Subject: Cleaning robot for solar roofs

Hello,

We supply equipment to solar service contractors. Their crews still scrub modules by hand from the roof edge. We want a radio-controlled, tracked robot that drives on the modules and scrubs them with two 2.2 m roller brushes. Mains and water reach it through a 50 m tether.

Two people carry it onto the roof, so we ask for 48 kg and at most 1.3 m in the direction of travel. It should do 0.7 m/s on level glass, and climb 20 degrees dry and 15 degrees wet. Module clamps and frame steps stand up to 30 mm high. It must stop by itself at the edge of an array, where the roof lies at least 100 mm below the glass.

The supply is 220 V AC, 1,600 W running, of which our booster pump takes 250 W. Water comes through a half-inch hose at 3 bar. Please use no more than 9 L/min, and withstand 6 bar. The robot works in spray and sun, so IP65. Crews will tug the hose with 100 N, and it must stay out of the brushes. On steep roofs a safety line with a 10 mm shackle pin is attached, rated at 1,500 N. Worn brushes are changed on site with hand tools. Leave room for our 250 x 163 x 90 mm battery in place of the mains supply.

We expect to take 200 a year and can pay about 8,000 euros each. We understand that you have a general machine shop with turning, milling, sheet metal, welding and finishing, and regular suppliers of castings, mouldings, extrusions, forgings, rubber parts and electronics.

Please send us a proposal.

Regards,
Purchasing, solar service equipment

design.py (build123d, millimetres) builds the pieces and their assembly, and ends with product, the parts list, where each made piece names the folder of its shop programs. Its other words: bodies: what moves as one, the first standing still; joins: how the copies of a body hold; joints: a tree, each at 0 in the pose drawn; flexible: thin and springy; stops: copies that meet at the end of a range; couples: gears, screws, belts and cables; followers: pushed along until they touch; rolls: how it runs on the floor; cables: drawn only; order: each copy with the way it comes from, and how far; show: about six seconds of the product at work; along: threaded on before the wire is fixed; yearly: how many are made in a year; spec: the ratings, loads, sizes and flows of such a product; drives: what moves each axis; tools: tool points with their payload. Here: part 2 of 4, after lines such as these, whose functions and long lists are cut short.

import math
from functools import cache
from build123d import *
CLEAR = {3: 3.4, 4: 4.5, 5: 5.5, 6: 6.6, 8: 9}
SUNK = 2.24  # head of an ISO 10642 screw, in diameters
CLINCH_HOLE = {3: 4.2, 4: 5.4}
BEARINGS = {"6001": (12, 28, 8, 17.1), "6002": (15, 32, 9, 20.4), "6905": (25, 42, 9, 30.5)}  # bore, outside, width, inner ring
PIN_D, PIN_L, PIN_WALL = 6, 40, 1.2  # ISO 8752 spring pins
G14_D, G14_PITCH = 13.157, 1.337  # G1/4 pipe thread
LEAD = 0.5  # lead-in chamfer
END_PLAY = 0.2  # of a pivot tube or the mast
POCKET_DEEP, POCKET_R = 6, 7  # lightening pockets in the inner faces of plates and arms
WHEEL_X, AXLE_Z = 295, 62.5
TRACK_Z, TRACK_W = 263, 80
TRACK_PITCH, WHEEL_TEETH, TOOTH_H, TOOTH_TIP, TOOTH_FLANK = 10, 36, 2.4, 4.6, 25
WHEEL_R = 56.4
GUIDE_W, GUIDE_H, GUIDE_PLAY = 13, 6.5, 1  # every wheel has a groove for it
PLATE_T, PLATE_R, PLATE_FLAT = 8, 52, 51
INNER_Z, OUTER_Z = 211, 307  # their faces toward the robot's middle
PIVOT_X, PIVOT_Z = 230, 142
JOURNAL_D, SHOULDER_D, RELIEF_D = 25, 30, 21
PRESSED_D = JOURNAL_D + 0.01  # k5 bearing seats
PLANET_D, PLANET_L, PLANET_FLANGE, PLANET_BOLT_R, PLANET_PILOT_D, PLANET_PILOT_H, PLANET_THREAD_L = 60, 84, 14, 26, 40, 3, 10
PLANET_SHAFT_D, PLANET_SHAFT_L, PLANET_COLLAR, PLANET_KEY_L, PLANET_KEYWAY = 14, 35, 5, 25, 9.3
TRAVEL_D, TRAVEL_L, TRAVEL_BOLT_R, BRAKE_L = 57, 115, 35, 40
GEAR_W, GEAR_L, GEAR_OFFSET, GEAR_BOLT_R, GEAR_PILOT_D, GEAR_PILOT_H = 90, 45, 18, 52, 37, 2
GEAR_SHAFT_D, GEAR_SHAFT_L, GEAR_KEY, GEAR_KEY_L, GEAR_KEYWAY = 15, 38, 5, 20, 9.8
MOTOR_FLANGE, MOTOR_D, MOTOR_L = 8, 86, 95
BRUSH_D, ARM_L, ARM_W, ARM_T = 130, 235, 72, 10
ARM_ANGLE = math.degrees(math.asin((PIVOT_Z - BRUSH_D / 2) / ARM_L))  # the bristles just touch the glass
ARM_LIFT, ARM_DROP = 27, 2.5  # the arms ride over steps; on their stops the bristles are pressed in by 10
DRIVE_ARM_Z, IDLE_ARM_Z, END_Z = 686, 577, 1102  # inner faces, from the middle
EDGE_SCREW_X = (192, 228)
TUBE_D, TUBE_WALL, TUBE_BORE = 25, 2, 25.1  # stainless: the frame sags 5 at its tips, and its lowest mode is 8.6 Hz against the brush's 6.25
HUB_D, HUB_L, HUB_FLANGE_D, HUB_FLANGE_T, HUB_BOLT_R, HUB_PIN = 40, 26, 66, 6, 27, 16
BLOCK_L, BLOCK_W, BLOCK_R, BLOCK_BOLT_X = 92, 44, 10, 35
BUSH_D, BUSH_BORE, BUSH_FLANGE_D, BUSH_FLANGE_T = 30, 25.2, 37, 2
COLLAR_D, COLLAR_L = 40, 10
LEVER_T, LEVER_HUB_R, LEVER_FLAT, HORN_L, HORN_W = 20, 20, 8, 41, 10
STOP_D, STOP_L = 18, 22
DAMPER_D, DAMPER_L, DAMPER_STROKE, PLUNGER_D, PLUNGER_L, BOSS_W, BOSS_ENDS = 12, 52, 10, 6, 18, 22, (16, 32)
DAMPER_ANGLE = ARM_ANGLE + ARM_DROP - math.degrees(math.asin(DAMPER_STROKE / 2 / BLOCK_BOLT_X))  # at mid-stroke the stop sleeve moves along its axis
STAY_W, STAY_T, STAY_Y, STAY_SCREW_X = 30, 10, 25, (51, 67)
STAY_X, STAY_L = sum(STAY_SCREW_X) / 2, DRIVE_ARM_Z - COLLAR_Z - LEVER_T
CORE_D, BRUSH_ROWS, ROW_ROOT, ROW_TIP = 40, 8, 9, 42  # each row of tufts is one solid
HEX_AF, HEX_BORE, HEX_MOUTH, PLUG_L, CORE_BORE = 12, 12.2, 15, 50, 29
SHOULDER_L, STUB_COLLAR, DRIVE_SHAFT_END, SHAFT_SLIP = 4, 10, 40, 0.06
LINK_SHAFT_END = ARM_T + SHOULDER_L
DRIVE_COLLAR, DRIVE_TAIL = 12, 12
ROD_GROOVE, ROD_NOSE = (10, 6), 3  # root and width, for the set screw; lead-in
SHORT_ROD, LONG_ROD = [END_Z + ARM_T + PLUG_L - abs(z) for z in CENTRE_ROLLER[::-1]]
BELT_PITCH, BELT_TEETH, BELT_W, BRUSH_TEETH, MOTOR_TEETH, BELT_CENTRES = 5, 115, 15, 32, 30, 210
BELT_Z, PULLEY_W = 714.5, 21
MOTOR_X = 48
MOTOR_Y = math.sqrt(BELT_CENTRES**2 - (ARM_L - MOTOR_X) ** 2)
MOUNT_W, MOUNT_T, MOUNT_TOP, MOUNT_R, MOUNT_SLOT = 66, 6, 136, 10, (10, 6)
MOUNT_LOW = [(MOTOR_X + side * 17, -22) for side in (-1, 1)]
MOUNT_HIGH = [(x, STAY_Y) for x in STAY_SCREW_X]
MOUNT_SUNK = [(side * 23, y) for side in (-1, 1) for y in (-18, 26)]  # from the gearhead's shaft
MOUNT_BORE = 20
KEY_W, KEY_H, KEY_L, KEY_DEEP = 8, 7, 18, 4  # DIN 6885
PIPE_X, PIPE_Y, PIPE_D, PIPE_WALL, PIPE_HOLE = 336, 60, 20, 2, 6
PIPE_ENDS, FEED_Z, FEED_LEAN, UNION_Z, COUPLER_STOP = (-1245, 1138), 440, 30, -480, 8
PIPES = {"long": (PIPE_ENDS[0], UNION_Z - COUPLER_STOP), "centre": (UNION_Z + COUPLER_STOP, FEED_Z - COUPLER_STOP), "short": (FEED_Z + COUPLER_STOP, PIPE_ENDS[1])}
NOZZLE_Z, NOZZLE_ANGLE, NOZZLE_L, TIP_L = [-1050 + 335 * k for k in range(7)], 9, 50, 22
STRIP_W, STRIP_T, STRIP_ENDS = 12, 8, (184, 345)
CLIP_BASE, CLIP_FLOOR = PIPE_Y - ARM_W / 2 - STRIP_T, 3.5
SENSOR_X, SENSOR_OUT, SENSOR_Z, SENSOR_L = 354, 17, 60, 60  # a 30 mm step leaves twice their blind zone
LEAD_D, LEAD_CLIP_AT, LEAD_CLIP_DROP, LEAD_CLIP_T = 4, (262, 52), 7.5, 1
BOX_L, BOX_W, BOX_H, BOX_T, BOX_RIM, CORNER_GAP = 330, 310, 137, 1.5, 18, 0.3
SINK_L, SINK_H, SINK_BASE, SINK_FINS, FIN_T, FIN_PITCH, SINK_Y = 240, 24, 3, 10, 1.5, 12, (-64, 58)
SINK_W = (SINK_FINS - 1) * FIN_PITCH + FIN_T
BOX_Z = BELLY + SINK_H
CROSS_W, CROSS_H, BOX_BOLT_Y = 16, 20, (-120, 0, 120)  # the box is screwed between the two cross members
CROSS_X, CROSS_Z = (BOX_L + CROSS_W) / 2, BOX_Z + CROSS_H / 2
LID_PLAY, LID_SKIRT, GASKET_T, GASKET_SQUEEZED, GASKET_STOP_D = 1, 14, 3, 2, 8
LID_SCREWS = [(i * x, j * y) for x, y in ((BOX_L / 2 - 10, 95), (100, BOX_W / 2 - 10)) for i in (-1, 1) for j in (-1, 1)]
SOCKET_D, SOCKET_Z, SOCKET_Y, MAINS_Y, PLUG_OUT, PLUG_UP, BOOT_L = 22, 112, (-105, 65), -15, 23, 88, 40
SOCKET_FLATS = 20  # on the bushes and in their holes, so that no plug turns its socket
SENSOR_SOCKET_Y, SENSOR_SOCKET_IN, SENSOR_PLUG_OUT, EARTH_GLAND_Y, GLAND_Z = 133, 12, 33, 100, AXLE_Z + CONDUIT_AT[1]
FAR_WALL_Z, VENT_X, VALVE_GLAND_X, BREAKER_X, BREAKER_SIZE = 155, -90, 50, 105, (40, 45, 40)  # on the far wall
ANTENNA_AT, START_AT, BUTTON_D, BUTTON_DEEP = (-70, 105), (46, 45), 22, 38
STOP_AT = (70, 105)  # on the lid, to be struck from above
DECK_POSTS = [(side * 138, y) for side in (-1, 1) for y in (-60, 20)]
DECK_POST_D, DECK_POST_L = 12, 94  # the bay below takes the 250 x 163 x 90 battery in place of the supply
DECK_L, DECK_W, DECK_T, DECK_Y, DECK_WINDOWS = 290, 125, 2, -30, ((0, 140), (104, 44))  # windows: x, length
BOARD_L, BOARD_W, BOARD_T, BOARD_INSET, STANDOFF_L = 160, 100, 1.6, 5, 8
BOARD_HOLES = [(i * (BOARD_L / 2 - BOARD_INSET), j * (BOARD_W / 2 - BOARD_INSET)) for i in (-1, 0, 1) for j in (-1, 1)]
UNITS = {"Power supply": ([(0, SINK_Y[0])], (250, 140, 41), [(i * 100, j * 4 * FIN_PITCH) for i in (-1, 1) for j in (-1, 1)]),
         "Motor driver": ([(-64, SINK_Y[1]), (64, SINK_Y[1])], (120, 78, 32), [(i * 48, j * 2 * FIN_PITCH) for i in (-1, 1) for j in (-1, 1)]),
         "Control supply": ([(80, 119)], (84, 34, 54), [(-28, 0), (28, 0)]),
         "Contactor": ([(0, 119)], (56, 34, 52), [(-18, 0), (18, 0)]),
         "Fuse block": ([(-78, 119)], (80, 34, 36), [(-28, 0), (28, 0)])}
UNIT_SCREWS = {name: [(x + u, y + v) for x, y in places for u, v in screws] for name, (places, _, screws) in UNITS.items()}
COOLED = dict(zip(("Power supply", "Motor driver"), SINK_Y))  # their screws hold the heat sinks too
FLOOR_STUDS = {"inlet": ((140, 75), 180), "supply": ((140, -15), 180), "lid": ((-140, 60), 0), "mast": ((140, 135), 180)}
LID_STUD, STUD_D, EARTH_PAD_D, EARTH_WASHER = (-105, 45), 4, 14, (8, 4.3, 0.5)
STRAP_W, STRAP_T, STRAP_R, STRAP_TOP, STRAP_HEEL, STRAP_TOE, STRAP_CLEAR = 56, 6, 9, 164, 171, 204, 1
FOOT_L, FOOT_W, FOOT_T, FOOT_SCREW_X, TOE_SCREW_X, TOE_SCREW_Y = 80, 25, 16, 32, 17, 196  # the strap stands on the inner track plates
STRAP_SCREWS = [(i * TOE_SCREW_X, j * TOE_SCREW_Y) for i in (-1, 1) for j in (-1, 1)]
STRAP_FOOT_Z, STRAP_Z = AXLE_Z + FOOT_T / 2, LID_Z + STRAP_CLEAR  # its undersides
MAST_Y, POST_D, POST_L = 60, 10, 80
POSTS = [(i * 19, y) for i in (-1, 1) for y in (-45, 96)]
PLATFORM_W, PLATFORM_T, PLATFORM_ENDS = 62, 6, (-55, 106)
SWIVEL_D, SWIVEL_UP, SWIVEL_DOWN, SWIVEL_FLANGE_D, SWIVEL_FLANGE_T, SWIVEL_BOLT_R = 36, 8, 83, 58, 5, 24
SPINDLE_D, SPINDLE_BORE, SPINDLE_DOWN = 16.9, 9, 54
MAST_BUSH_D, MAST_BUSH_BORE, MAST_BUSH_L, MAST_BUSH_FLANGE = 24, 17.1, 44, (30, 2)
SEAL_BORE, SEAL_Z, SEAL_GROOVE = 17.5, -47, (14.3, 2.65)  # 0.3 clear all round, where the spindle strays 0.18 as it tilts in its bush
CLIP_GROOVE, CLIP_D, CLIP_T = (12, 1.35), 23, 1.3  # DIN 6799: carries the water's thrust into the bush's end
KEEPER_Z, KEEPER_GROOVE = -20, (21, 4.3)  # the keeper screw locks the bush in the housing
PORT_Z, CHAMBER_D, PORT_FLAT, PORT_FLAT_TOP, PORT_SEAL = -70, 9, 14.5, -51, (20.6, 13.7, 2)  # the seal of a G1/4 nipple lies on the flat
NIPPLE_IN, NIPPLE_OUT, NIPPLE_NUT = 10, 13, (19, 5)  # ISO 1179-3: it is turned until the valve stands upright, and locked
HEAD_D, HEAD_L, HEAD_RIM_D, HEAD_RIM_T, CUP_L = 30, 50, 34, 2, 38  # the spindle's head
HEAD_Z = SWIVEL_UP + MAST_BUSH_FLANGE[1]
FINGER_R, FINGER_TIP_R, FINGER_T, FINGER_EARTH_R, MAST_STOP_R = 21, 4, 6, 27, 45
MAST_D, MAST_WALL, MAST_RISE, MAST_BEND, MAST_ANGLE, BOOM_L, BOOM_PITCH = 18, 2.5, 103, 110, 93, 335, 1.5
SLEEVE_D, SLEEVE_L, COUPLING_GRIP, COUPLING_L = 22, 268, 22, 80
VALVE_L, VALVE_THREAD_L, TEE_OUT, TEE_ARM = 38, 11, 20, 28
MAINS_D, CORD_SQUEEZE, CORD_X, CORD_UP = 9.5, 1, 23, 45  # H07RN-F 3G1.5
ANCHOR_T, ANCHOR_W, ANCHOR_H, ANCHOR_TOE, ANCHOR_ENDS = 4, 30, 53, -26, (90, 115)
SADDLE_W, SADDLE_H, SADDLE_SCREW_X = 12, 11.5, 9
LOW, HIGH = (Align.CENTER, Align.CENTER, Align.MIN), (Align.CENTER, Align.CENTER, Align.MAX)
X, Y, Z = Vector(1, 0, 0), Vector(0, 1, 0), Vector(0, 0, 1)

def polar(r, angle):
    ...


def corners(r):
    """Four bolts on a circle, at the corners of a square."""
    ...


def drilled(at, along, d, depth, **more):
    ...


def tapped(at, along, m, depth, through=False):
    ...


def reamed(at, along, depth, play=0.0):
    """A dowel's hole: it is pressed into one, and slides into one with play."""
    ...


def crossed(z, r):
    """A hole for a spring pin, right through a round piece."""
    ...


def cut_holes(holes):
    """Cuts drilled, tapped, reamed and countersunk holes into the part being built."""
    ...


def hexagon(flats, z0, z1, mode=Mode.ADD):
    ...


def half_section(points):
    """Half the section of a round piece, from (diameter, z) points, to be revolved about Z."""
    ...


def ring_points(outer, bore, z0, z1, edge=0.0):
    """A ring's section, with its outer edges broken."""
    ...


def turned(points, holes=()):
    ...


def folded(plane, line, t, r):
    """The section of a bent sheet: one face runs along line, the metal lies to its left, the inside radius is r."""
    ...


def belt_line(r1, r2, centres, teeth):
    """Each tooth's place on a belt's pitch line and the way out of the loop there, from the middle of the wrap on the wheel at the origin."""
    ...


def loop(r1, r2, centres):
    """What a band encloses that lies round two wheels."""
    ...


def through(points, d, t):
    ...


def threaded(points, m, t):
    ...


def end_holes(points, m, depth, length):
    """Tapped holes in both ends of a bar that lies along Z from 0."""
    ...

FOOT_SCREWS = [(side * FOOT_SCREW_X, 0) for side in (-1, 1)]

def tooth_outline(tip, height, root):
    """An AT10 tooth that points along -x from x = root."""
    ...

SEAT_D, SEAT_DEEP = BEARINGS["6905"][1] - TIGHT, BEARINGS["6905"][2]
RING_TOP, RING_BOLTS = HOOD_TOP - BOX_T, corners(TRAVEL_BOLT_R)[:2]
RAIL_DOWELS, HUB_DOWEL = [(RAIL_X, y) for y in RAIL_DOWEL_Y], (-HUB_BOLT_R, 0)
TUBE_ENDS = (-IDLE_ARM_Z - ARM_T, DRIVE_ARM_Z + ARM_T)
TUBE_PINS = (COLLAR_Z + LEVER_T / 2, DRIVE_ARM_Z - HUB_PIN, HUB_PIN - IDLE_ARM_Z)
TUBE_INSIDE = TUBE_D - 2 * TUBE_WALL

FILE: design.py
TUBE_MOUTHS = [drilled((0, 0, z), along, TUBE_INSIDE, 2, countersink=TUBE_INSIDE + 1) for z, along in zip(TUBE_ENDS, (Z, -Z))]  # the open ends lose their sawn edge
PIVOT_TUBE_HOLES = [crossed(z, TUBE_D / 2) for z in TUBE_PINS] + TUBE_MOUTHS
HUB_HOLES = [crossed(HUB_PIN, HUB_D / 2), *through(corners(HUB_BOLT_R), CLEAR[5], HUB_FLANGE_T), reamed((*HUB_DOWEL, 0), Z, HUB_FLANGE_T + 2)]
COLLAR_HOLES = [tapped((0, COLLAR_D / 2, COLLAR_L / 2), -Y, 5, (COLLAR_D - TUBE_D) / 2, True)]
BLOCK_HOLES = through([(-BLOCK_BOLT_X, 0), (BLOCK_BOLT_X, 0)], CLEAR[8], ARM_T)
DAMPER = Rot(0, 0, DAMPER_ANGLE) * Pos(BLOCK_BOLT_X, 0, LEVER_T / 2) * Rot(-90, 0, 0)  # on the lever: z along the shock absorber, away from the stop sleeve
BOSS_L = BOSS_ENDS[1] - BOSS_ENDS[0]
LEVER_HOLES = [crossed(LEVER_T / 2, LEVER_HUB_R), *through(MOUNT_HIGH, CLEAR[5], LEVER_T),
               drilled((DAMPER * Pos(0, 0, BOSS_ENDS[1])).position, (*polar(1, DAMPER_ANGLE - 90), 0), DAMPER_D - 1, BOSS_L + 4,
                       tap=DAMPER_D, pitch=1, tap_depth=BOSS_L + 2)]
STAY_HOLES = end_holes([(x - STAY_X, 0) for x in STAY_SCREW_X], 5, 16, STAY_L)


def make_pivot_tube():
    return turned(ring_points(TUBE_D, TUBE_INSIDE, *TUBE_ENDS), PIVOT_TUBE_HOLES)


def make_pivot_hub():
    return turned([(TUBE_BORE, 0), (HUB_FLANGE_D, 0), (HUB_FLANGE_D, HUB_FLANGE_T), (HUB_D, HUB_FLANGE_T), (HUB_D, HUB_L - 1), (HUB_D - 2, HUB_L), (TUBE_BORE + 2, HUB_L),
                   (TUBE_BORE, HUB_L - 1)], HUB_HOLES)


def make_pivot_block():
    with BuildPart() as block:
        with BuildSketch():
            RectangleRounded(BLOCK_L, BLOCK_W, BLOCK_R)
        extrude(amount=ARM_T)
        with Locations((0, 0, ARM_T)):
            CounterSinkHole(BUSH_D / 2, BUSH_D / 2 + LEAD, counter_sink_angle=90)
        cut_holes(BLOCK_HOLES)
    return block.part


def bush_points(d, bore, length, flange_d, flange_t):
    """A flanged bush, 0.06 tight in its seat; the flange stands on z = 0."""
    tight = d + 0.06
    return [(bore, -length), (tight - 2 * LEAD, -length), (tight, LEAD - length), (tight, 0), (flange_d, 0), (flange_d, flange_t), (bore + 2 * LEAD, flange_t),
            (bore, flange_t - LEAD)]


PIVOT_BUSH = bush_points(BUSH_D, BUSH_BORE, ARM_T + PLATE_T, BUSH_FLANGE_D, BUSH_FLANGE_T)


def make_pivot_bush():
    return turned(PIVOT_BUSH)


def make_collar():
    return turned(ring_points(COLLAR_D, TUBE_BORE, 0, COLLAR_L, LEAD), COLLAR_HOLES)


def make_stop_lever():
    """Pinned to the pivot tube, and forked round the stop sleeve: the boss above holds the shock absorber, the horn below ends the arm's lift."""
    near, far, end = BLOCK_BOLT_X - BOSS_W / 2, BLOCK_BOLT_X + BOSS_W / 2, STAY_X + STAY_W / 2 + 3
    horn = [Vector(x, -y).rotate(Axis.Z, ARM_ANGLE - ARM_LIFT) for x, y in ((HORN_L, STOP_D / 2 + HORN_W), (HORN_L, STOP_D / 2), (near, STOP_D / 2))]
    under, over = [[Vector(x, y).rotate(Axis.Z, DAMPER_ANGLE) for x in (near, far)] for y in BOSS_ENDS]
    pad = [(STAY_X - STAY_T, STAY_Y - STAY_T), (end, STAY_Y - STAY_T), (end, STAY_Y + STAY_T), (STAY_X - STAY_T, STAY_Y + STAY_T)]
    flats = [(LEVER_FLAT, side * LEVER_HUB_R) for side in (-1, 1)]  # the cross pin's ends lie in them
    with BuildPart() as lever:
        with BuildSketch() as outline:
            Circle(LEVER_HUB_R)
            Polygon((0, -LEVER_HUB_R), flats[0], *horn, *under, *pad, *over[::-1], flats[1], (0, LEVER_HUB_R), align=None)
            for r, rounded in ((POCKET_R, (horn[2], *under, pad[3], *flats)), (3, (horn[0], *pad[1:3]))):
                fillet([outline.vertices().sort_by_distance(corner)[0] for corner in rounded], r)
        extrude(amount=LEVER_T)
        with Locations((0, 0, LEVER_T)):
            CounterSinkHole(TUBE_BORE / 2, TUBE_BORE / 2 + LEAD, counter_sink_angle=90)
        cut_holes(LEVER_HOLES)
    return lever.part


def make_stop_sleeve():
    return turned(ring_points(STOP_D, 8.2, 0, STOP_L, LEAD))


def make_stay_bar():
    with BuildPart() as bar:
        Box(STAY_W, STAY_T, STAY_L, align=LOW)
        cut_holes(STAY_HOLES)
    return bar.part


MOUNT_HOLES = [drilled((MOTOR_X + x, MOTOR_Y + y, MOUNT_T), -Z, CLEAR[5], MOUNT_T + 1, countersink=SUNK * 5) for x, y in MOUNT_SUNK]


def make_motor_bracket():
    """Its slots tension the brush belt."""
    with BuildPart() as bracket:
        with BuildSketch() as outline:
            with Locations((MOTOR_X, -ARM_W / 2)):
                Rectangle(MOUNT_W, MOUNT_TOP + ARM_W / 2, align=(Align.CENTER, Align.MIN))
            fillet(outline.vertices(), MOUNT_R)
            with Locations((MOTOR_X, MOTOR_Y)):
                Circle(MOUNT_BORE / 2, mode=Mode.SUBTRACT)
            with Locations(*MOUNT_LOW, *MOUNT_HIGH):
                SlotOverall(*MOUNT_SLOT, mode=Mode.SUBTRACT)
        extrude(amount=MOUNT_T)
        cut_holes(MOUNT_HOLES)
    return bracket.part


# ---- Hollow shafts of the brushes, and the rods through them; z = 0 is the shoulder that bears on the 6905's inner ring
KEY_Z, HEX_LEAD = BELT_Z - DRIVE_ARM_Z, (HEX_MOUTH - HEX_AF) / 2
STUB_HOLES = [tapped((0, SHOULDER_D / 2, -STUB_COLLAR / 2), -Y, 5, (SHOULDER_D - HEX_BORE) / 2, True)]
ROD_HOLES = [tapped((0, 0, ARM_T), -Z, 5, 7)]  # for a screw to pull it by


def shaft_points(shoulder, end, tail=0):
    """As turned and drilled, before the hexagon is broached; tail is a second journal behind the shoulder."""
    slip, start = JOURNAL_D - SHAFT_SLIP, -shoulder - tail
    inner = [(JOURNAL_D - 2 * LEAD, start), (PRESSED_D, start + LEAD), (PRESSED_D, -shoulder)] if tail else []
    outer = [(PRESSED_D, SEAT_DEEP), (slip, SEAT_DEEP + 1), (slip, end - 1), (slip - 2, end)] if end > ARM_T else [(PRESSED_D, end - LEAD), (JOURNAL_D - 2 * LEAD, end)]
    return [(HEX_AF, start + HEX_LEAD), (HEX_MOUTH, start), *inner, (SHOULDER_D, -shoulder), (SHOULDER_D, 0), (PRESSED_D, 0), *outer,
            (HEX_MOUTH, end), (HEX_AF, end - HEX_LEAD)]


def hollow_shaft(shoulder, end, holes=(), tail=0):
    with BuildPart() as shaft:
        revolve(half_section(shaft_points(shoulder, end, tail)), Axis.Z)
        hexagon(HEX_BORE, -shoulder - tail, end, Mode.SUBTRACT)
        cut_holes(holes)
    return shaft.part


def make_drive_shaft():
    with BuildPart() as shaft:
        add(hollow_shaft(DRIVE_COLLAR, DRIVE_SHAFT_END, tail=DRIVE_TAIL))
        with BuildSketch(Plane.ZX.offset(JOURNAL_D / 2 - KEY_DEEP)):  # over a flat of the bore
            with Locations((KEY_Z, 0)):
                SlotOverall(KEY_L, KEY_W)
        extrude(amount=KEY_H, mode=Mode.SUBTRACT)
    return shaft.part


def make_link_shaft():
    return hollow_shaft(SHOULDER_L, LINK_SHAFT_END)


def make_end_stub():
    return hollow_shaft(STUB_COLLAR, ARM_T, STUB_HOLES)


def rod_points(length):
    """What the lathe leaves of the hexagon bar: a chamfer, the set screw's groove, and the nose."""
    d, (root, width), nose = HEX_AF + 2, ROD_GROOVE, ARM_T - length
    near, far = (width - STUB_COLLAR) / 2, -(width + STUB_COLLAR) / 2
    return [(0, nose), (d - 2 * ROD_NOSE, nose), (d, nose + ROD_NOSE), (d, far), (root, far), (root, near), (d, near), (d, ARM_T - 1.5), (d - 3, ARM_T), (0, ARM_T)]


def brush_rod(length):
    with BuildPart() as rod:
        hexagon(HEX_AF, ARM_T - length, ARM_T)
        revolve(half_section(rod_points(length)), Axis.Z, mode=Mode.INTERSECT)
        cut_holes(ROD_HOLES)
    return rod.part


def make_short_rod():
    return brush_rod(SHORT_ROD)


def make_long_rod():
    return brush_rod(LONG_ROD)


# ---- Spray bar
STRIP_HOLES = through([(x, 0) for x in EDGE_SCREW_X], CLEAR[4], STRIP_T) + threaded([(PIPE_X, 0)], 4, STRIP_T)
PIPE_HOLES = {name: [drilled((PIPE_D / 2, 0, z), -X, PIPE_HOLE, 2 * PIPE_WALL) for z in NOZZLE_Z if z0 < z < z1] for name, (z0, z1) in PIPES.items()}


def make_pipe_bracket():
    with BuildPart() as strip:
        with Locations((STRIP_ENDS[0], 0)):
            Box(STRIP_ENDS[1] - STRIP_ENDS[0], STRIP_W, STRIP_T, align=(Align.MIN, Align.CENTER, Align.MIN))
        cut_holes(STRIP_HOLES)
    return strip.part


def spray_pipe(name):
    return turned(ring_points(PIPE_D, PIPE_D - 2 * PIPE_WALL, *PIPES[name]), PIPE_HOLES[name])


def make_long_pipe():
    return spray_pipe("long")


def make_centre_pipe():
    return spray_pipe("centre")


def make_short_pipe():
    return spray_pipe("short")


# ---- Middle of the chassis
CROSS_HOLES = end_holes([(0, 0)], 8, 15, 2 * INNER_Z) + [tapped((CROSS_W / 2, 0, INNER_Z + y), -X, 6, CROSS_W, True) for y in BOX_BOLT_Y]
SINK_HOLES = [drilled((x, y - middle, 0), -Z, CLEAR[4], SINK_BASE + 1) for name, middle in COOLED.items() for x, y in UNIT_SCREWS[name]]  # both patterns, between the fins


def make_cross_member():
    with BuildPart() as bar:
        Box(CROSS_W, CROSS_H, 2 * INNER_Z, align=LOW)
        cut_holes(CROSS_HOLES)
    return bar.part


@cache
def sink_section():
    """x across the fins, y up to the box's floor."""
    with BuildSketch() as section:
        Rectangle(SINK_W, SINK_BASE, align=(Align.CENTER, Align.MAX))
        with GridLocations(FIN_PITCH, 1, SINK_FINS, 1):
            Rectangle(FIN_T, SINK_H, align=(Align.CENTER, Align.MAX))
        fillet(section.vertices(), 0.5)
    return section.sketch


def make_heat_sink():
    """Bedded on the box's floor in heat-conducting silicone, which also seals round its screws."""
    with BuildPart() as sink:
        extrude(Plane.YZ * sink_section(), SINK_L / 2, both=True)
        cut_holes(SINK_HOLES)
    return sink.part


FLOOR_CUTS = [*[(at, CLEAR[6]) for at in DECK_POSTS], *[(at, CLEAR[4]) for screws in UNIT_SCREWS.values() for at in screws],
              *[(at, STUD_D) for at, _ in FLOOR_STUDS.values()]]
# Openings in the walls: the way out, the place along the wall (x or y), the height, the diameter
M12_HOLE = 12.3
SOCKETS = [(X * side, y, SOCKET_Z, SOCKET_D + 0.3) for side in (1, -1) for y in SOCKET_Y]
MAINS_SOCKET = (X, MAINS_Y, SOCKET_Z, SOCKET_D + 0.3)
KEYED_CUTS = [*SOCKETS, MAINS_SOCKET]
SENSOR_SOCKETS = [(X * side, y, GLAND_Z, M12_HOLE) for side in (1, -1) for y in (-SENSOR_SOCKET_Y, SENSOR_SOCKET_Y)]
GLANDS = [(X, EARTH_GLAND_Y, GLAND_Z, M12_HOLE), (Y, VALVE_GLAND_X, FAR_WALL_Z, M12_HOLE)]
VENT, BREAKER = [(Y, x, FAR_WALL_Z, M12_HOLE) for x in (VENT_X, BREAKER_X)]
BOX_BOLTS = [(X * side, y, CROSS_Z, CLEAR[6]) for side in (1, -1) for y in BOX_BOLT_Y]
WALL_CUTS = [*SENSOR_SOCKETS, *GLANDS, VENT, BREAKER, *BOX_BOLTS]
BOX_BEND = 2 * BOX_T  # outside radius
LID_L, LID_W = BOX_L + 2 * (LID_PLAY + BOX_T), BOX_W + 2 * (LID_PLAY + BOX_T)


def on_wall(opening, inward=0.0):
    out, along, z, _ = opening
    return Vector(out.X * BOX_L / 2 + abs(out.Y) * along, out.Y * BOX_W / 2 + abs(out.X) * along, z) - out * inward


def in_wall(opening):
    return Location(Plane(on_wall(opening), Z.cross(opening[0]), opening[0]))


def keyed_hole(d):
    """Round, with an upright flat on each side."""
    with BuildSketch() as hole:
        Circle(d / 2)
        Rectangle(SOCKET_FLATS + 0.2, d, mode=Mode.INTERSECT)
    return hole.sketch


def pan_line(width, height):
    return [(-width / 2, height), (-width / 2, 0), (width / 2, 0), (width / 2, height)]


def pan(length, width, height):
    """A folded pan whose walls meet at their inside corners; the weld beads that shut corners and reliefs are left out"""
    with BuildPart() as piece:
        for plane, across, along in ((Plane.XZ, length, width), (Plane.YZ, width, length)):
            with BuildPart():
                extrude(folded(plane, pan_line(across, height), BOX_T, BOX_T), along / 2 - BOX_T - CORNER_GAP, both=True)
                with BuildSketch(Plane(plane.origin, plane.z_dir, plane.z_dir.cross(Z))):  # reliefs at the ends of the bends
                    with Locations((-along / 2, 0), (along / 2, 0)):
                        Rectangle(2 * BOX_BEND, 2 * BOX_BEND)
                extrude(amount=across, both=True, mode=Mode.SUBTRACT)
    return piece.part


def make_box():
    with BuildPart() as box:
        add(pan(BOX_L, BOX_W, BOX_H))
        cut_holes([drilled((*at, 0), Z, d, BOX_T) for at, d in FLOOR_CUTS])
        cut_holes([drilled(on_wall(cut) - Z * BOX_Z, -cut[0], cut[3], BOX_T) for cut in WALL_CUTS])
        for cut in KEYED_CUTS:
            extrude(Pos(0, 0, -BOX_Z) * in_wall(cut) * keyed_hole(cut[3]), BOX_T, dir=-cut[0], mode=Mode.SUBTRACT)
    return box.part


def rim_frame(t, hole):
    """A flat frame that fills the box's mouth, with holes for the lid's screws."""
    with BuildPart() as frame:
        with BuildSketch():
            Rectangle(BOX_L - 2 * BOX_T, BOX_W - 2 * BOX_T)
            RectangleRounded(BOX_L - 2 * BOX_RIM, BOX_W - 2 * BOX_RIM, 3, mode=Mode.SUBTRACT)
            with Locations(*LID_SCREWS):
                Circle(hole / 2, mode=Mode.SUBTRACT)
        extrude(amount=t)
    return frame.part


def make_box_rim():
    return rim_frame(BOX_T, CLINCH_HOLE[4])


LID_CUTS = [(at, CLEAR[4]) for at in LID_SCREWS] + [((x, -y), d) for (x, y), d in
                                                   ((ANTENNA_AT, M12_HOLE), (LID_STUD, STUD_D), (START_AT, BUTTON_D + 0.3), (STOP_AT, BUTTON_D + 0.3))]


def make_lid():
    """Built with its skirt upward."""
    with BuildPart() as lid:
        add(pan(LID_L, LID_W, LID_SKIRT))
        cut_holes([drilled((*at, 0), Z, d, BOX_T) for at, d in LID_CUTS])
    return lid.part


def make_lid_gasket():
    return rim_frame(GASKET_T, GASKET_STOP_D + 0.4)


def make_deck():
    with BuildPart() as deck:
        with BuildSketch():
            RectangleRounded(DECK_L, DECK_W, 5)
            for x, length in DECK_WINDOWS:
                with Locations(*{(-x, 0), (x, 0)}):
                    RectangleRounded(length, BOARD_W - 6 * BOARD_INSET, 8, mode=Mode.SUBTRACT)
            with Locations(*[(x, y - DECK_Y) for x, y in DECK_POSTS]):
                Circle(CLEAR[5] / 2, mode=Mode.SUBTRACT)
            with Locations(*BOARD_HOLES):
                Circle(CLINCH_HOLE[3] / 2, mode=Mode.SUBTRACT)
        extrude(amount=DECK_T)
    return deck.part


DECK_POST_HOLES = [tapped((0, 0, 0), Z, 6, 14), tapped((0, 0, DECK_POST_L), -Z, 5, 12)]


def make_deck_post():
    with BuildPart() as post:
        with BuildSketch():
            RegularPolygon(DECK_POST_D / 2, 6, major_radius=False)
        extrude(amount=DECK_POST_L)
        cut_holes(DECK_POST_HOLES)
    return post.part


def make_controller_board():
    with BuildPart() as board:
        with BuildSketch():
            Rectangle(BOARD_L, BOARD_W)
            with Locations(*BOARD_HOLES):
                Circle(1.6, mode=Mode.SUBTRACT)
        extrude(amount=BOARD_T)
    return board.part


# ---- Strap and hose mast
STRAP_H = STRAP_Z - STRAP_FOOT_Z
STRAP_LINE = [(-STRAP_TOE, 0), (-STRAP_HEEL, 0), (-STRAP_TOP, STRAP_H), (STRAP_TOP, STRAP_H), (STRAP_HEEL, 0), (STRAP_TOE, 0)]
STRAP_HOLES = [drilled((x, y, STRAP_H), Z, CLEAR[4], STRAP_T + 1, countersink=SUNK * 4) for x, y in POSTS] + through(STRAP_SCREWS, CLEAR[6], STRAP_T)
FOOT_HOLES = [*threaded([(side * TOE_SCREW_X, INNER_Z - TOE_SCREW_Y) for side in (-1, 1)], 6, FOOT_T), *[tapped((x, 0, FOOT_T / 2), Y, 6, 14) for x, _ in FOOT_SCREWS]]
POST_HOLES = end_holes([(0, 0)], 4, 13, POST_L)
SWIVEL_BOLTS = [(x, MAST_Y + y) for x, y in corners(SWIVEL_BOLT_R)]
MAST_STOP_AT = (0, MAST_Y - MAST_STOP_R)
PLATFORM_HOLES = through(POSTS, CLEAR[4], PLATFORM_T) + through([MAST_STOP_AT], 8.2, PLATFORM_T) + threaded(SWIVEL_BOLTS, 4, PLATFORM_T)


def make_strap():
    with BuildPart() as strap:
        extrude(folded(Plane.YZ, STRAP_LINE, STRAP_T, STRAP_R), STRAP_W / 2, both=True)
        cut_holes(STRAP_HOLES)
    return strap.part


def make_strap_foot():
    with BuildPart() as foot:
        Box(FOOT_L, FOOT_W, FOOT_T, align=(Align.CENTER, Align.MIN, Align.MIN))
        cut_holes(FOOT_HOLES)
    return foot.part


def make_mast_post():
    return turned(ring_points(POST_D, 0, 0, POST_L), POST_HOLES)


def make_platform():
    with BuildPart() as platform:
        with BuildSketch():
            with Locations((0, PLATFORM_ENDS[0])):
                RectangleRounded(PLATFORM_W, PLATFORM_ENDS[1] - PLATFORM_ENDS[0], 10, align=(Align.CENTER, Align.MIN))
            with Locations((0, MAST_Y)):
                Circle(SWIVEL_D / 2 + 0.2, mode=Mode.SUBTRACT)
        extrude(amount=PLATFORM_T)
        cut_holes(PLATFORM_HOLES)
    return platform.part


ANCHOR_LINE = [(ANCHOR_ENDS[0], 0), (ANCHOR_ENDS[1], 0), (ANCHOR_ENDS[1], ANCHOR_H)]
ANCHOR_POSTS = [at for at in POSTS if at[1] > MAST_Y]
SADDLE_HOLES = [tapped((CORD_X + side * SADDLE_SCREW_X, ANCHOR_ENDS[1], CORD_UP), -Y, 4, ANCHOR_T, True) for side in (-1, 1)]
ANCHOR_HOLES = through(ANCHOR_POSTS, CLEAR[4], ANCHOR_T) + SADDLE_HOLES


def make_cord_anchor():
    """Its foot lies under the screws of the platform's two far posts, and its upright stands outside the stop finger's sweep."""
    with BuildPart() as anchor:
        extrude(folded(Plane.YZ.offset(CORD_X), ANCHOR_LINE, ANCHOR_T, ANCHOR_T), ANCHOR_W / 2, both=True)
        with Locations((ANCHOR_TOE, ANCHOR_ENDS[0])):
            Box(CORD_X - ANCHOR_TOE, PLATFORM_ENDS[1] - ANCHOR_ENDS[0], ANCHOR_T, align=Align.MIN)
        cut_holes(ANCHOR_HOLES)
    return anchor.part


CLIP_Z = SWIVEL_UP - MAST_BUSH_L - END_PLAY  # the upper flank of the clip's groove
BUSH_FLOOR, SPINDLE_FLOOR = SWIVEL_UP - MAST_BUSH_L - 4, -SPINDLE_DOWN - 1  # the seal passes the keeper's hole in the wide bore
CHAMBER_HOLE = drilled((0, 0, SWIVEL_UP), -Z, CHAMBER_D, SWIVEL_UP - PORT_Z - 3)
SWIVEL_HOLES = [*through(corners(SWIVEL_BOLT_R), CLEAR[4], SWIVEL_FLANGE_T),
                tapped((0, SWIVEL_D / 2, KEEPER_Z), -Y, 6, (SWIVEL_D - MAST_BUSH_D) / 2, True),
                drilled((0, -PORT_FLAT, PORT_Z), Y, 11.8, PORT_FLAT + 6, tap=G14_D, pitch=G14_PITCH, tap_depth=12.5)]
FINGER_HOLES = threaded([(FINGER_EARTH_R, 0)], 4, FINGER_T)  # for the mast's earth lead


def make_swivel_housing():
    with BuildPart() as housing:
        revolve(half_section([(0, -SWIVEL_DOWN), (SWIVEL_D - 2, -SWIVEL_DOWN), (SWIVEL_D, 1 - SWIVEL_DOWN), (SWIVEL_D, 0), (SWIVEL_FLANGE_D, 0),
                              (SWIVEL_FLANGE_D, SWIVEL_FLANGE_T), (SWIVEL_D, SWIVEL_FLANGE_T), (SWIVEL_D, SWIVEL_UP), (MAST_BUSH_D + 2 * LEAD, SWIVEL_UP),
                              (MAST_BUSH_D, SWIVEL_UP - LEAD), (MAST_BUSH_D, BUSH_FLOOR), (SEAL_BORE + 1.5, BUSH_FLOOR), (SEAL_BORE, BUSH_FLOOR - 2),
                              (SEAL_BORE, SPINDLE_FLOOR), (0, SPINDLE_FLOOR)]), Axis.Z)
        with Locations((0, -PORT_FLAT, PORT_FLAT_TOP)):
            Box(SWIVEL_D, SWIVEL_D, SWIVEL_DOWN, align=(Align.CENTER, Align.MAX, Align.MAX), mode=Mode.SUBTRACT)
        cut_holes([CHAMBER_HOLE, *SWIVEL_HOLES])
    return housing.part


def groove_points(d, z, root, width):
    """A groove about z, from below."""
    return [(d, z - width / 2), (root, z - width / 2), (root, z + width / 2), (d, z + width / 2)]


def make_mast_bush():
    points = bush_points(MAST_BUSH_D, MAST_BUSH_BORE, MAST_BUSH_L, *MAST_BUSH_FLANGE)
    return turned(points[:3] + groove_points(points[2][0], KEEPER_Z - SWIVEL_UP, *KEEPER_GROOVE) + points[3:])


def make_spindle():
    d, rim, top = SPINDLE_D, HEAD_Z + HEAD_RIM_T, HEAD_Z + HEAD_L
    return turned([(SPINDLE_BORE, -SPINDLE_DOWN), (d - 2, -SPINDLE_DOWN), (d, 2 - SPINDLE_DOWN), *groove_points(d, SEAL_Z, *SEAL_GROOVE),
                   *groove_points(d, CLIP_Z - CLIP_GROOVE[1] / 2, *CLIP_GROOVE), (d, HEAD_Z), (HEAD_RIM_D, HEAD_Z), (HEAD_RIM_D, rim), (HEAD_D, rim),
                   (HEAD_D, top - 3), (HEAD_D - 6, top), (MAST_D + 0.1, top), (MAST_D + 0.1, top - CUP_L), (SPINDLE_BORE, top - CUP_L)])

def make_stop_finger():
    """Ends the mast's turn before it winds up the mains cable."""
    with BuildPart() as finger:
        with BuildSketch():
            add(loop(FINGER_R, FINGER_TIP_R, MAST_STOP_R))
            Circle(HEAD_D / 2 + 0.15, mode=Mode.SUBTRACT)
        extrude(amount=FINGER_T)
        cut_holes(FINGER_HOLES)
    return finger.part


BOOM_WAY = Vector(-math.sin(math.radians(MAST_ANGLE)), 0, math.cos(math.radians(MAST_ANGLE)))
BOOM_START = Vector(MAST_BEND * (BOOM_WAY.Z - 1), 0, MAST_RISE - MAST_BEND * BOOM_WAY.X)
BOOM_END = BOOM_START + BOOM_WAY * BOOM_L


def make_mast_tube():
    with BuildPart() as mast:
        with BuildLine() as path:
            Line((0, 0, 0), (0, 0, MAST_RISE))
            TangentArc((0, 0, MAST_RISE), BOOM_START, tangent=Z)
            Line(BOOM_START, BOOM_END)
        with BuildSketch():
            Circle(MAST_D / 2)
            Circle(MAST_D / 2 - MAST_WALL, mode=Mode.SUBTRACT)
        sweep(path=path.line)
    return mast.part


# ---- Bought parts
HEADS = {"ISO4762": {3: (5.5, 3, 2.5), 4: (7, 4, 3), 5: (8.5, 5, 4), 6: (10, 6, 5), 8: (13, 8, 6)},  # across, high, key
         "ISO7380": {3: (5.7, 1.65, 2), 4: (7.6, 2.2, 2.5), 5: (9.5, 2.75, 3), 6: (10.5, 3.3, 4), 8: (14, 4.4, 5)},
         "ISO10642": {4: (4 * SUNK, 0, 2.5), 5: (5 * SUNK, 0, 3)}, "ISO4026": {5: (5, 0, 2.5)}}


@cache
def screw(name):
    kind, size = name.split()
    m, length = map(int, size[1:].split("x"))
    across, high, key = HEADS[kind][m]
    head = {"ISO4762": [(m, 0), (across, 0), (across, 0.9 * high), (across - 0.2 * high, high)], "ISO4026": [(m, 0)], "ISO10642": [(m, (m - across) / 2), (across, 0)],
            "ISO7380": [(m, 0), (across, 0), (across, 0.15 * high), (0.85 * across, 0.55 * high), (0.45 * across, high)]}[kind]
    with BuildPart() as piece:
        revolve(half_section([(0, -length), (m - 1, -length), (m, 0.5 - length), *head, (0, high)]), Axis.Z)
        hexagon(key, high - (0.55 * high or 0.4 * m), high, Mode.SUBTRACT)
    return piece.part


@cache
def nut(m, flats, high, collar=0.0):
    with BuildPart() as piece:
        hexagon(flats, 0, high)
        Cylinder(flats / 2 - 0.5, high + collar, align=LOW)
        Hole(m / 2)
    return piece.part


def ring(outer, bore, z0, z1, edge=0.0):
    return turned(ring_points(outer, bore, z0, z1, edge))


def inner_ring(name):
    bore, _, width, land = BEARINGS[name]
    return turned([(bore + 0.6, 0), (land, 0), (land, width), (bore + 0.6, width), (bore, width - 0.3), (bore, 0.3)])


def outer_ring(name):
    """With its balls and seals."""
    _, outside, width, land = BEARINGS[name]
    return turned([(land + 0.2, 0.3), (outside - 4, 0.3), (outside - 4, 0), (outside - 0.6, 0), (outside, 0.3), (outside, width - 0.3), (outside - 0.6, width),
                   (outside - 4, width), (outside - 4, width - 0.3), (land + 0.2, width - 0.3)])


def washer(outer, bore, t):
    return ring(outer, bore, 0, t)


def make_clinch_nut():
    return turned([(4, -0.9), (CLINCH_HOLE[4], -0.9), (CLINCH_HOLE[4], 0), (7.9, 0), (7.9, 2), (4, 2)])


def make_mast_clip():
    with BuildPart() as clip:
        Cylinder(CLIP_D / 2, CLIP_T, align=LOW)
        Hole(CLIP_GROOVE[0] / 2)
        Box(CLIP_D, 0.85 * CLIP_GROOVE[0], CLIP_T, align=(Align.MIN, Align.CENTER, Align.MIN), mode=Mode.SUBTRACT)
    return clip.part


def make_cross_pin():
    """Drawn as it sits; free, it is 6.5 across and its slot is open."""
    with BuildPart() as pin:
        revolve(half_section(ring_points(PIN_D, PIN_D - 2 * PIN_WALL, 0, PIN_L, 0.6)), Axis.Z)
        Box(PIN_D, 0.4, PIN_L, align=(Align.MIN, Align.CENTER, Align.MIN), mode=Mode.SUBTRACT)
    return pin.part


KEEPER_L, KEEPER_DOG = 8, (4, 1.7)


def make_keeper_screw():
    with BuildPart() as piece:
        revolve(half_section([(0, -KEEPER_L), (KEEPER_DOG[0], -KEEPER_L), (KEEPER_DOG[0], KEEPER_DOG[1] - KEEPER_L), (6, KEEPER_DOG[1] + 0.5 - KEEPER_L), (6, 0),
                              (0, 0)]), Axis.Z)
        hexagon(3, -3, 0, Mode.SUBTRACT)
    return piece.part


def gland(m, flats, cable, high):
    with BuildPart() as piece:
        revolve(half_section([(0, -8), (m, -8), (m, 5.5), (1.1 * flats, 5.5), (1.1 * flats, high - 6), (m, high), (0, high)]), Axis.Z)
        hexagon(flats, 0, 3.5)
        Hole(cable / 2)
    return piece.part


def make_track():
    pitch_r = WHEEL_TEETH * TRACK_PITCH / 2 / math.pi
    with BuildPart() as belt:
        with BuildSketch():
            add(loop(AXLE_Z, AXLE_Z, 2 * WHEEL_X))
            add(loop(WHEEL_R, WHEEL_R, 2 * WHEEL_X), mode=Mode.SUBTRACT)
            with Locations(*belt_line(pitch_r, pitch_r, 2 * WHEEL_X, WHEEL_TEETH + 4 * WHEEL_X // TRACK_PITCH)):
                Polygon(*tooth_outline(TOOTH_TIP, TOOTH_H, WHEEL_R - pitch_r), align=None)
        extrude(amount=TRACK_W / 2, both=True)
        with BuildSketch():
            add(loop(WHEEL_R + 1, WHEEL_R + 1, 2 * WHEEL_X))
            add(loop(WHEEL_R - GUIDE_H, WHEEL_R - GUIDE_H, 2 * WHEEL_X), mode=Mode.SUBTRACT)
        extrude(amount=GUIDE_W / 2, both=True)
    return belt.part


HTD_LINE, HTD_BACK, HTD_TOOTH = 0.57, 1.7, 1.5  # HTD 5M: pitch line over the pulley, back, radius of a tooth


def pitch_radius(teeth):
    return teeth * BELT_PITCH / 2 / math.pi


def make_brush_belt():
    r1, r2 = pitch_radius(BRUSH_TEETH), pitch_radius(MOTOR_TEETH)
    with BuildPart() as belt:
        with BuildSketch():
            add(loop(r1 - HTD_LINE + HTD_BACK, r2 - HTD_LINE + HTD_BACK, BELT_CENTRES))
            add(loop(r1 - HTD_LINE, r2 - HTD_LINE, BELT_CENTRES), mode=Mode.SUBTRACT)
            with Locations(*belt_line(r1, r2, BELT_CENTRES, BELT_TEETH)):
                with Locations((-2 * HTD_LINE, 0)):
                    Circle(HTD_TOOTH)
        extrude(amount=BELT_W / 2, both=True)
    return belt.part


def pulley(teeth, bore, key, keyway, flanged):
    r = pitch_radius(teeth) - HTD_LINE
    with BuildPart() as piece:
        with BuildSketch():
            Circle(r)
            with PolarLocations(r - HTD_LINE, teeth):
                Circle(HTD_TOOTH + 0.15, mode=Mode.SUBTRACT)
        extrude(amount=PULLEY_W / 2, both=True)
        if flanged:
            with Locations((0, 0, 1 - PULLEY_W / 2), (0, 0, PULLEY_W / 2 - 1)):
                Cylinder(r + 3.5, 2)
        Hole(bore / 2)
        Box(keyway, key, 2 * PULLEY_W, align=(Align.MIN, Align.CENTER, Align.CENTER), mode=Mode.SUBTRACT)
        cut_holes([drilled((0, 0, 0), Y, 5, r + 1)])
    return piece.part


def make_key():
    with BuildPart() as key:
        with BuildSketch(Plane.YZ.offset(JOURNAL_D / 2 - KEY_DEEP)):
            SlotOverall(KEY_L, KEY_W, rotation=90)
        extrude(amount=KEY_H)
    return key.part


TRAVEL_FLANGE = PLANET_L + MOTOR_FLANGE  # from the mounting face to the back of the motor's flange


def make_travel_gearmotor():
    """Planetary gearhead, motor and brake on Z, the mounting face at z = 0; the two lower bolts of the motor's flange aren't drawn"""
    with BuildPart() as case:
        Cylinder(PLANET_D / 2, PLANET_L, align=HIGH)
        with BuildSketch(Plane.XY.offset(-TRAVEL_FLANGE)):
            RectangleRounded(PLANET_D, PLANET_D, 6)
        extrude(amount=MOTOR_FLANGE + PLANET_FLANGE)
        Cylinder(TRAVEL_D / 2, TRAVEL_FLANGE + TRAVEL_L, align=HIGH)
        Cylinder(TRAVEL_D / 2 - 2, TRAVEL_FLANGE + TRAVEL_L + BRAKE_L, align=HIGH)
        add(ring(PLANET_PILOT_D - 0.04, PLANET_PILOT_D - 5, -1, PLANET_PILOT_H, LEAD))
        Cylinder(PLANET_SHAFT_D / 2 + 0.05, GEAR_L - 5, align=HIGH, mode=Mode.SUBTRACT)
        cut_holes([*[drilled((*at, 0), -Z, 5, PLANET_THREAD_L) for at in corners(PLANET_BOLT_R)],
                   *[drilled((*at, -TRAVEL_FLANGE), Z, d, depth) for at in RING_BOLTS for d, depth in ((CLEAR[5], MOTOR_FLANGE), (5, MOTOR_FLANGE + PLANET_THREAD_L))]])
    return case.part


def make_brush_gearmotor():
    """Gearhead and finned motor; the shaft is on Z, the mounting face at z = 0."""
    back = -GEAR_L - MOTOR_FLANGE
    with BuildPart() as case:
        with BuildSketch():
            with Locations((-GEAR_OFFSET, 0)):
                RectangleRounded(GEAR_W, GEAR_W, 6)
                with Locations(*corners(GEAR_BOLT_R)):
                    Circle(CLEAR[6] / 2, mode=Mode.SUBTRACT)
        extrude(amount=back)
        with BuildSketch(Plane.XY.offset(back)):
            with Locations((-GEAR_OFFSET, 0)):
                Circle(MOTOR_D / 2)
                with PolarLocations(MOTOR_D / 2, 16):
                    Rectangle(8, 6, mode=Mode.SUBTRACT)
        extrude(amount=-MOTOR_L)
        add(ring(GEAR_PILOT_D - 0.06, GEAR_PILOT_D - 5, 0, GEAR_PILOT_H))
        Cylinder(GEAR_SHAFT_D / 2 + 0.05, GEAR_L - 5, align=HIGH, mode=Mode.SUBTRACT)
    return case.part


def gearhead_shaft(d, length, collar, key, keyway):
    with BuildPart() as shaft:
        revolve(half_section(ring_points(d - 0.02, 0, 5.1 - GEAR_L, length, LEAD)), Axis.Z)
        with Locations((0, 0, collar)):
            Cylinder(d / 2 + 2, collar - 0.1, align=HIGH)
        with BuildSketch(Plane.YZ):
            with Locations((0, length - key / 2 - 2)):
                SlotOverall(key, GEAR_KEY - 0.04, rotation=90)
        extrude(amount=keyway - 0.3)
        cut_holes([tapped((0, 0, length), -Z, 5, 14)])
    return shaft.part


def make_arm_damper():
    """Its face, the stop, is z = 0; a key in its back sets it."""
    with BuildPart() as damper:
        revolve(half_section(ring_points(DAMPER_D, 0, 0, DAMPER_L, LEAD)), Axis.Z)
        Cylinder(PLUNGER_D / 2 + 0.05, PLUNGER_L, align=LOW, mode=Mode.SUBTRACT)
        hexagon(5, DAMPER_L - 4, DAMPER_L, Mode.SUBTRACT)
    return damper.part


def roller(ends):
    """A core tube with a hexagon plug in each end and straight rows of nylon tufts; each row is drawn whole."""
    length = ends[1] - ends[0]
    with BuildPart() as piece:
        with BuildSketch():
            with PolarLocations(0, BRUSH_ROWS, start_angle=180 / BRUSH_ROWS):
                Polygon((CORE_D / 2 - 1, -ROW_ROOT / 2), (BRUSH_D / 2, -ROW_TIP / 2), (BRUSH_D / 2, ROW_TIP / 2), (CORE_D / 2 - 1, ROW_ROOT / 2), align=None)
            Circle(CORE_D / 2)
            Circle(BRUSH_D / 2, mode=Mode.INTERSECT)
        extrude(amount=length)
        end = [(0, 0), (HEX_MOUTH + 1, 0), (HEX_AF, HEX_LEAD + 0.5), (HEX_AF, PLUG_L - 8), (CORE_BORE, PLUG_L)]  # cones lead the rod in from either side
        revolve(half_section(end + [(d, length - z) for d, z in end[::-1]]), Axis.Z, mode=Mode.SUBTRACT)
        hexagon(HEX_BORE, 0, length, Mode.SUBTRACT)
    return piece.part


def make_pipe_clip():
    with BuildPart() as clip:
        with BuildSketch():
            Circle(PIPE_D / 2 + 3)
            Rectangle(18, CLIP_BASE, align=(Align.CENTER, Align.MAX))
            Circle(PIPE_D / 2 - 0.04, mode=Mode.SUBTRACT)
            Rectangle(PIPE_D - 1.4, PIPE_D, align=(Align.CENTER, Align.MIN), mode=Mode.SUBTRACT)
        extrude(amount=7, both=True)
        cut_holes([drilled((0, 0, 0), -Y, CLEAR[4], PIPE_D)])
        with Locations(Plane.XZ):
            Cylinder(4.2, CLIP_BASE - CLIP_FLOOR, align=LOW, mode=Mode.SUBTRACT)
    return clip.part


def make_nozzle():
    with BuildPart() as body:
        Cylinder(PIPE_D / 2 + 5, 20)
        with Locations(Plane.YZ):
            add(turned([(0, 0), (18, 0), (18, 30), (13, 34), (13, NOZZLE_L), (12, NOZZLE_L), (12, NOZZLE_L + 8), (0, NOZZLE_L + 8)]))
        Hole(PIPE_D / 2)
        cut_holes([drilled((0, 0, 0), X, PIPE_HOLE, NOZZLE_L + 8)])
    return body.part


def make_nozzle_tip():
    """Its slot, and so its fan, lies along the pipe; the wings turn it."""
    with BuildPart() as tip:
        revolve(half_section([(PIPE_HOLE, 0), (18, 0), (18, 12), (12, 15), (12, TIP_L), (1.2, TIP_L), (1.2, TIP_L - 5), (PIPE_HOLE, TIP_L - 7)]), Axis.Z)
        with Locations((0, 0, 6)):
            Box(26, 4, 12)
        Cylinder(PIPE_HOLE / 2, 12, align=LOW, mode=Mode.SUBTRACT)
        Cylinder(6, 8, align=LOW, mode=Mode.SUBTRACT)
        with Locations((0, 0, TIP_L)):
            Box(14, 1.5, 4, mode=Mode.SUBTRACT)
    return tip.part


FEED_PORT = 38


def coupler(feed):
    half = [(PIPE_D - 4, COUPLER_STOP), (PIPE_D + 0.1, COUPLER_STOP), (PIPE_D + 0.1, 30), (32, 30), (42, 24), (42, 11), (33, 11)]
    with BuildPart() as piece:
        revolve(half_section(half + [(d, -z) for d, z in half[::-1]]), Axis.Z)
        with PolarLocations(21, 8):
            with Locations((0, 0, -17.5), (0, 0, 17.5)):
                Box(3, 3, 13)
        if feed:
            with Locations(Plane.ZX.offset(PIPE_D / 2)):
                Cylinder(10, FEED_PORT - PIPE_D / 2, align=LOW)
            cut_holes([drilled((0, 0, 0), Y, 9, FEED_PORT), drilled((0, FEED_PORT - 12, 0), Y, 12, 12)])
    return piece.part


def make_pipe_cap():
    return turned([(PIPE_D + 0.1, -22), (27, -22), (27, 2), (23, 5), (0, 5), (0, 0), (PIPE_D + 0.1, 0)])


def make_edge_sensor():
    return turned([(0, 0), (12, 0), (12, SENSOR_L - 10), (9, SENSOR_L - 10), (8, SENSOR_L), (0, SENSOR_L)])


def make_lead_clip():
    """A P-clip; the lead runs along x, below the screw."""
    r = LEAD_D / 2 + LEAD_CLIP_T
    with BuildPart() as clip:
        with BuildSketch(Plane.YZ):
            with Locations((-LEAD_CLIP_DROP, 0)):
                Rectangle(LEAD_CLIP_DROP + 4, 2 * LEAD_CLIP_T, align=Align.MIN)
            with Locations((-LEAD_CLIP_DROP, r)):
                Circle(r)
                Circle(LEAD_D / 2, mode=Mode.SUBTRACT)
        extrude(amount=4.5, both=True)
        Hole(CLEAR[3] / 2)
    return clip.part


def make_sensor_socket():
    with BuildPart() as socket:
        revolve(half_section([(0, -SENSOR_SOCKET_IN), (12, -SENSOR_SOCKET_IN), (12, 0), (8, 0), (8, 10), (0, 10)]), Axis.Z)
        hexagon(17, 0, 3)
    return socket.part


def make_sensor_plug():
    return turned([(8, 3), (10, 3), (10, 13), (9, 13), (9, SENSOR_PLUG_OUT - 7), (6, SENSOR_PLUG_OUT), (0, SENSOR_PLUG_OUT), (0, 10), (8, 10)])


def make_cord_saddle():
    """Screwed home, it squeezes the cord, which runs along y."""
    with BuildPart() as saddle:
        with BuildSketch(Plane.XZ):
            Rectangle(ANCHOR_W, SADDLE_H, align=(Align.CENTER, Align.MIN))
            RectangleRounded(MAINS_D, 2 * (MAINS_D - CORD_SQUEEZE), 4, mode=Mode.SUBTRACT)
        extrude(amount=SADDLE_W / 2, both=True)
        with Locations((-SADDLE_SCREW_X, 0), (SADDLE_SCREW_X, 0)):
            Hole(CLEAR[4] / 2)
    return saddle.part


LUG_L, LUG_T = 15, 0.8


def make_earth_lug():
    with BuildPart() as lug:
        with BuildSketch():
            Circle(4.5)
            Rectangle(5, LUG_L, align=(Align.CENTER, Align.MIN))
            Circle(2.15, mode=Mode.SUBTRACT)
        extrude(amount=LUG_T)
        with Locations((0, LUG_L, 0)):
            Box(5, 7, 5, align=(Align.CENTER, Align.MAX, Align.MIN))
    return lug.part


def make_socket():
    with BuildPart() as socket:
        revolve(half_section([(0, -18), (SOCKET_D - 4, -18), (SOCKET_D - 4, -10), (SOCKET_D, -10), (SOCKET_D, 0), (32, 0), (32, 2), (SOCKET_D, 2), (SOCKET_D, 9), (0, 9)]),
                Axis.Z)
        with GridLocations(2 * SOCKET_FLATS, 1, 2, 1):
            Box(SOCKET_FLATS, SOCKET_D, 10, align=HIGH, mode=Mode.SUBTRACT)
    return socket.part


def make_plug():
    """An angled plug; its cable leaves along +y."""
    with BuildPart() as plug:
        revolve(half_section([(SOCKET_D, 2), (30, 2), (30, 10), (24, 10), (24, PLUG_OUT), (0, PLUG_OUT), (0, 9), (SOCKET_D, 9)]), Axis.Z)
        with Locations(Plane.ZX.shift_origin((0, 0, PLUG_OUT))):
            add(turned([(0, -15), (21, -15), (25, -12), (25, 40), (28, 40), (28, 62), (23, 62), (23, PLUG_UP), (0, PLUG_UP)]))
    return plug.part


def make_plug_boot():
    return turned([(0, 0), (25, 0), (25, BOOT_L - 8), (17, BOOT_L), (12, BOOT_L), (12, 10), (0, 10)])


def button(head):
    return turned([(0, -BUTTON_DEEP), (20, -BUTTON_DEEP), (20, -14), (BUTTON_D, -14), (BUTTON_D, 0), (29, 0), (29, 4), *head])


def make_antenna():
    return turned([(0, -12), (12, -12), (12, 0), (32, 0), (32, 7), (24, 13), (0, 13)])


def make_vent():
    with BuildPart() as vent:
        revolve(half_section([(0, -8), (12, -8), (12, 0), (16, 0), (16, 7), (14, 8), (0, 8)]), Axis.Z)
        hexagon(17, 0, 3)
    return vent.part


def make_breaker():
    """Its bush and sealed toggle pass through the wall, whose inner face is z = 0."""
    with BuildPart() as breaker:
        Box(*BREAKER_SIZE, align=HIGH)
        revolve(half_section([(0, 0), (12, 0), (12, 11), (8, 14), (6, 26), (0, 27)]), Axis.Z)
    return breaker.part


def unit(name):
    """A cased unit with terminal ledges at its ends and M4 inserts in its base."""
    _, (length, width, height), screws = UNITS[name]
    with BuildPart() as case:
        Box(length, width, height, align=LOW)
        with Locations((-length / 2, 0, height), (length / 2, 0, height)):
            Box(2 * LEDGE[0], width, 2 * LEDGE[1], mode=Mode.SUBTRACT)
        with Locations(*screws):
            Cylinder(2, 8, align=LOW, mode=Mode.SUBTRACT)
    return case.part


LEDGE = (18, 12)


def make_valve():
    """G1/4 in and out along Z, the coil along +y."""
    with BuildPart() as valve:
        Box(26, 24, VALVE_L, align=LOW)
        with Locations(Plane.ZX.shift_origin((0, 0, VALVE_L / 2))):
            add(turned([(0, 0), (14, 0), (14, 15), (32, 15), (32, 47), (12, 47), (12, 52), (0, 52)]))
        Hole(4)
        with Locations((0, 0, 0), (0, 0, VALVE_L - VALVE_THREAD_L)):
            Cylinder(G14_D / 2, VALVE_THREAD_L, align=LOW, mode=Mode.SUBTRACT)
    return valve.part


def make_valve_nipple():
    """Its O-ring seals on a plain neck, inside the port seal's ring; neck and O-ring aren't drawn"""
    with BuildPart() as nipple:
        revolve(half_section(ring_points(G14_D, 0, -NIPPLE_IN, NIPPLE_OUT + NIPPLE_IN)), Axis.Z)
        hexagon(17, NIPPLE_OUT - 4, NIPPLE_OUT)
        Hole(4)
    return nipple.part


def make_tee():
    with BuildPart() as tee:
        revolve(half_section([(0, -9), (G14_D, -9), (G14_D, 0), (16, 0), (16, TEE_OUT), (0, TEE_OUT)]), Axis.Z)
        hexagon(17, 0, 6)
        with Locations(Plane.YZ.shift_origin((0, 0, TEE_OUT))):
            Cylinder(10.5, 2 * TEE_ARM)
        cut_holes([drilled((0, 0, -9), Z, 8, TEE_OUT + 9), drilled((-TEE_ARM, 0, TEE_OUT), X, 12, 2 * TEE_ARM)])
    return tee.part


def make_hose_coupling():
    return turned([(MAST_D, -COUPLING_GRIP), (26, -COUPLING_GRIP), (28, 0), (31, 2), (31, 30), (27, 32), (24, COUPLING_L - COUPLING_GRIP),
                   (16, COUPLING_L - COUPLING_GRIP),
                   (16, 40), (10, 40), (10, 0), (MAST_D, 0)])


MAINS_OVER = (SLEEVE_D + MAINS_D) / 2  # the mains cable lies along the boom


def make_cable_tie():
    inside = loop(SLEEVE_D / 2, MAINS_D / 2, MAINS_OVER)
    with BuildPart() as tie:
        with BuildSketch():
            add(inside)
            offset(amount=1.5)
            add(inside, mode=Mode.SUBTRACT)
        extrude(amount=4.5, both=True)
    return tie.part


# ---- Where each copy goes, in the order of assembly
PLACES, BODIES = {}, {"frame": []}
JOINS, JOINTS, COUPLES, FOLLOWERS, STOPS, DRIVES, WHEELS = [], [], [], [], [], [], []
FLIP = Rot(180, 0, 0)
END_WASHER, AXLE_WASHER = (20, 5.5, 3), (20, 8.4, 1.5)
SPRAY_BAR, FEED = Pos(PIPE_X, PIPE_Y, 0) * Rot(0, 0, NOZZLE_ANGLE), Pos(PIPE_X, PIPE_Y, FEED_Z) * Rot(0, 0, FEED_LEAN)
SIDES = {"near": ("right", Rot(0, 0, 0)), "far": ("left", Rot(0, 0, 180))}  # a track, the brush at its driven end, their turn


def track_frame(turn):
    return turn * Pos(0, 0, AXLE_Z) * Rot(90, 0, 0)


def arm_frame(turn):
    return turn * Pos(PIVOT_X, 0, PIVOT_Z) * Rot(0, ARM_ANGLE, 0) * Rot(90, 0, 0)


def point(frame, *at):
    return [round(v, 3) for v in (frame * Pos(*at)).position]


def way(frame, direction):
    return [round(v, 6) for v in (frame * Pos(direction)).position - frame.position]


def facing(at, out):
    return Location(Plane(at, z_dir=out))


def fit(piece, body, *places):
    """Places copies of a piece on a body, and gives their names."""
    known = PLACES.setdefault(piece, [])
    names = [f"{piece}-{len(known) + k + 1}" for k in range(len(places))]
    known.extend(places)
    BODIES.setdefault(body, []).extend(names)
    return names


def join(how, ones, others):
    JOINS.extend([one, other, how] for one, other in zip(ones, others * len(ones) if len(others) == 1 else others))


def put(names, frame=None, direction=Z, travel=40):
    return {"put": names, "from": way(frame, direction), "travel": travel} if frame else {"put": names}


def fasten(piece, body, *places, travel=None, into=None):
    """Steps that bring screws, nuts or pins in along their own axes; into: what they are pressed into."""
    steps = {}
    for at, name in zip(places, names := fit(piece, body, *places)):
        steps.setdefault(tuple(way(at, Z)), put([], at, Z, travel or int(SCREWS.get(piece, "x10").split("x")[-1]) + 3))["put"].append(name)
    if into:
        join("press", names, into)
    return list(steps.values())


def threaded_in(piece, body, places, out, clear):
    """Steps for fasteners that can't come straight from outside: out along their axes, then by clear(place)."""
    return [{"put": [name], "path": [way(at, Z * out), list(clear(at))]} for at, name in zip(places, fit(piece, body, *places))]


def group(name, steps, frame, direction, travel):
    return [{"group": name, "steps": steps}, put(["@" + name], frame, direction, travel)]


def bearing(size, at, seat, seat_body, shaft_body, direction):
    """A ball bearing pressed into its seat; gives the step and the inner ring."""
    outer, inner = fit(f"Bearing {size} outer", seat_body, at), fit(f"Bearing {size} inner", shaft_body, at)
    join("press", outer, seat)
    return put(outer + inner, at, direction, 25), inner


def hinge(name, on, at, **more):
    JOINTS.append({"name": name, "type": "hinge", "on": on, "moves": name, "at": point(at, 0, 0, 0), "axis": way(at, -Z), **more})
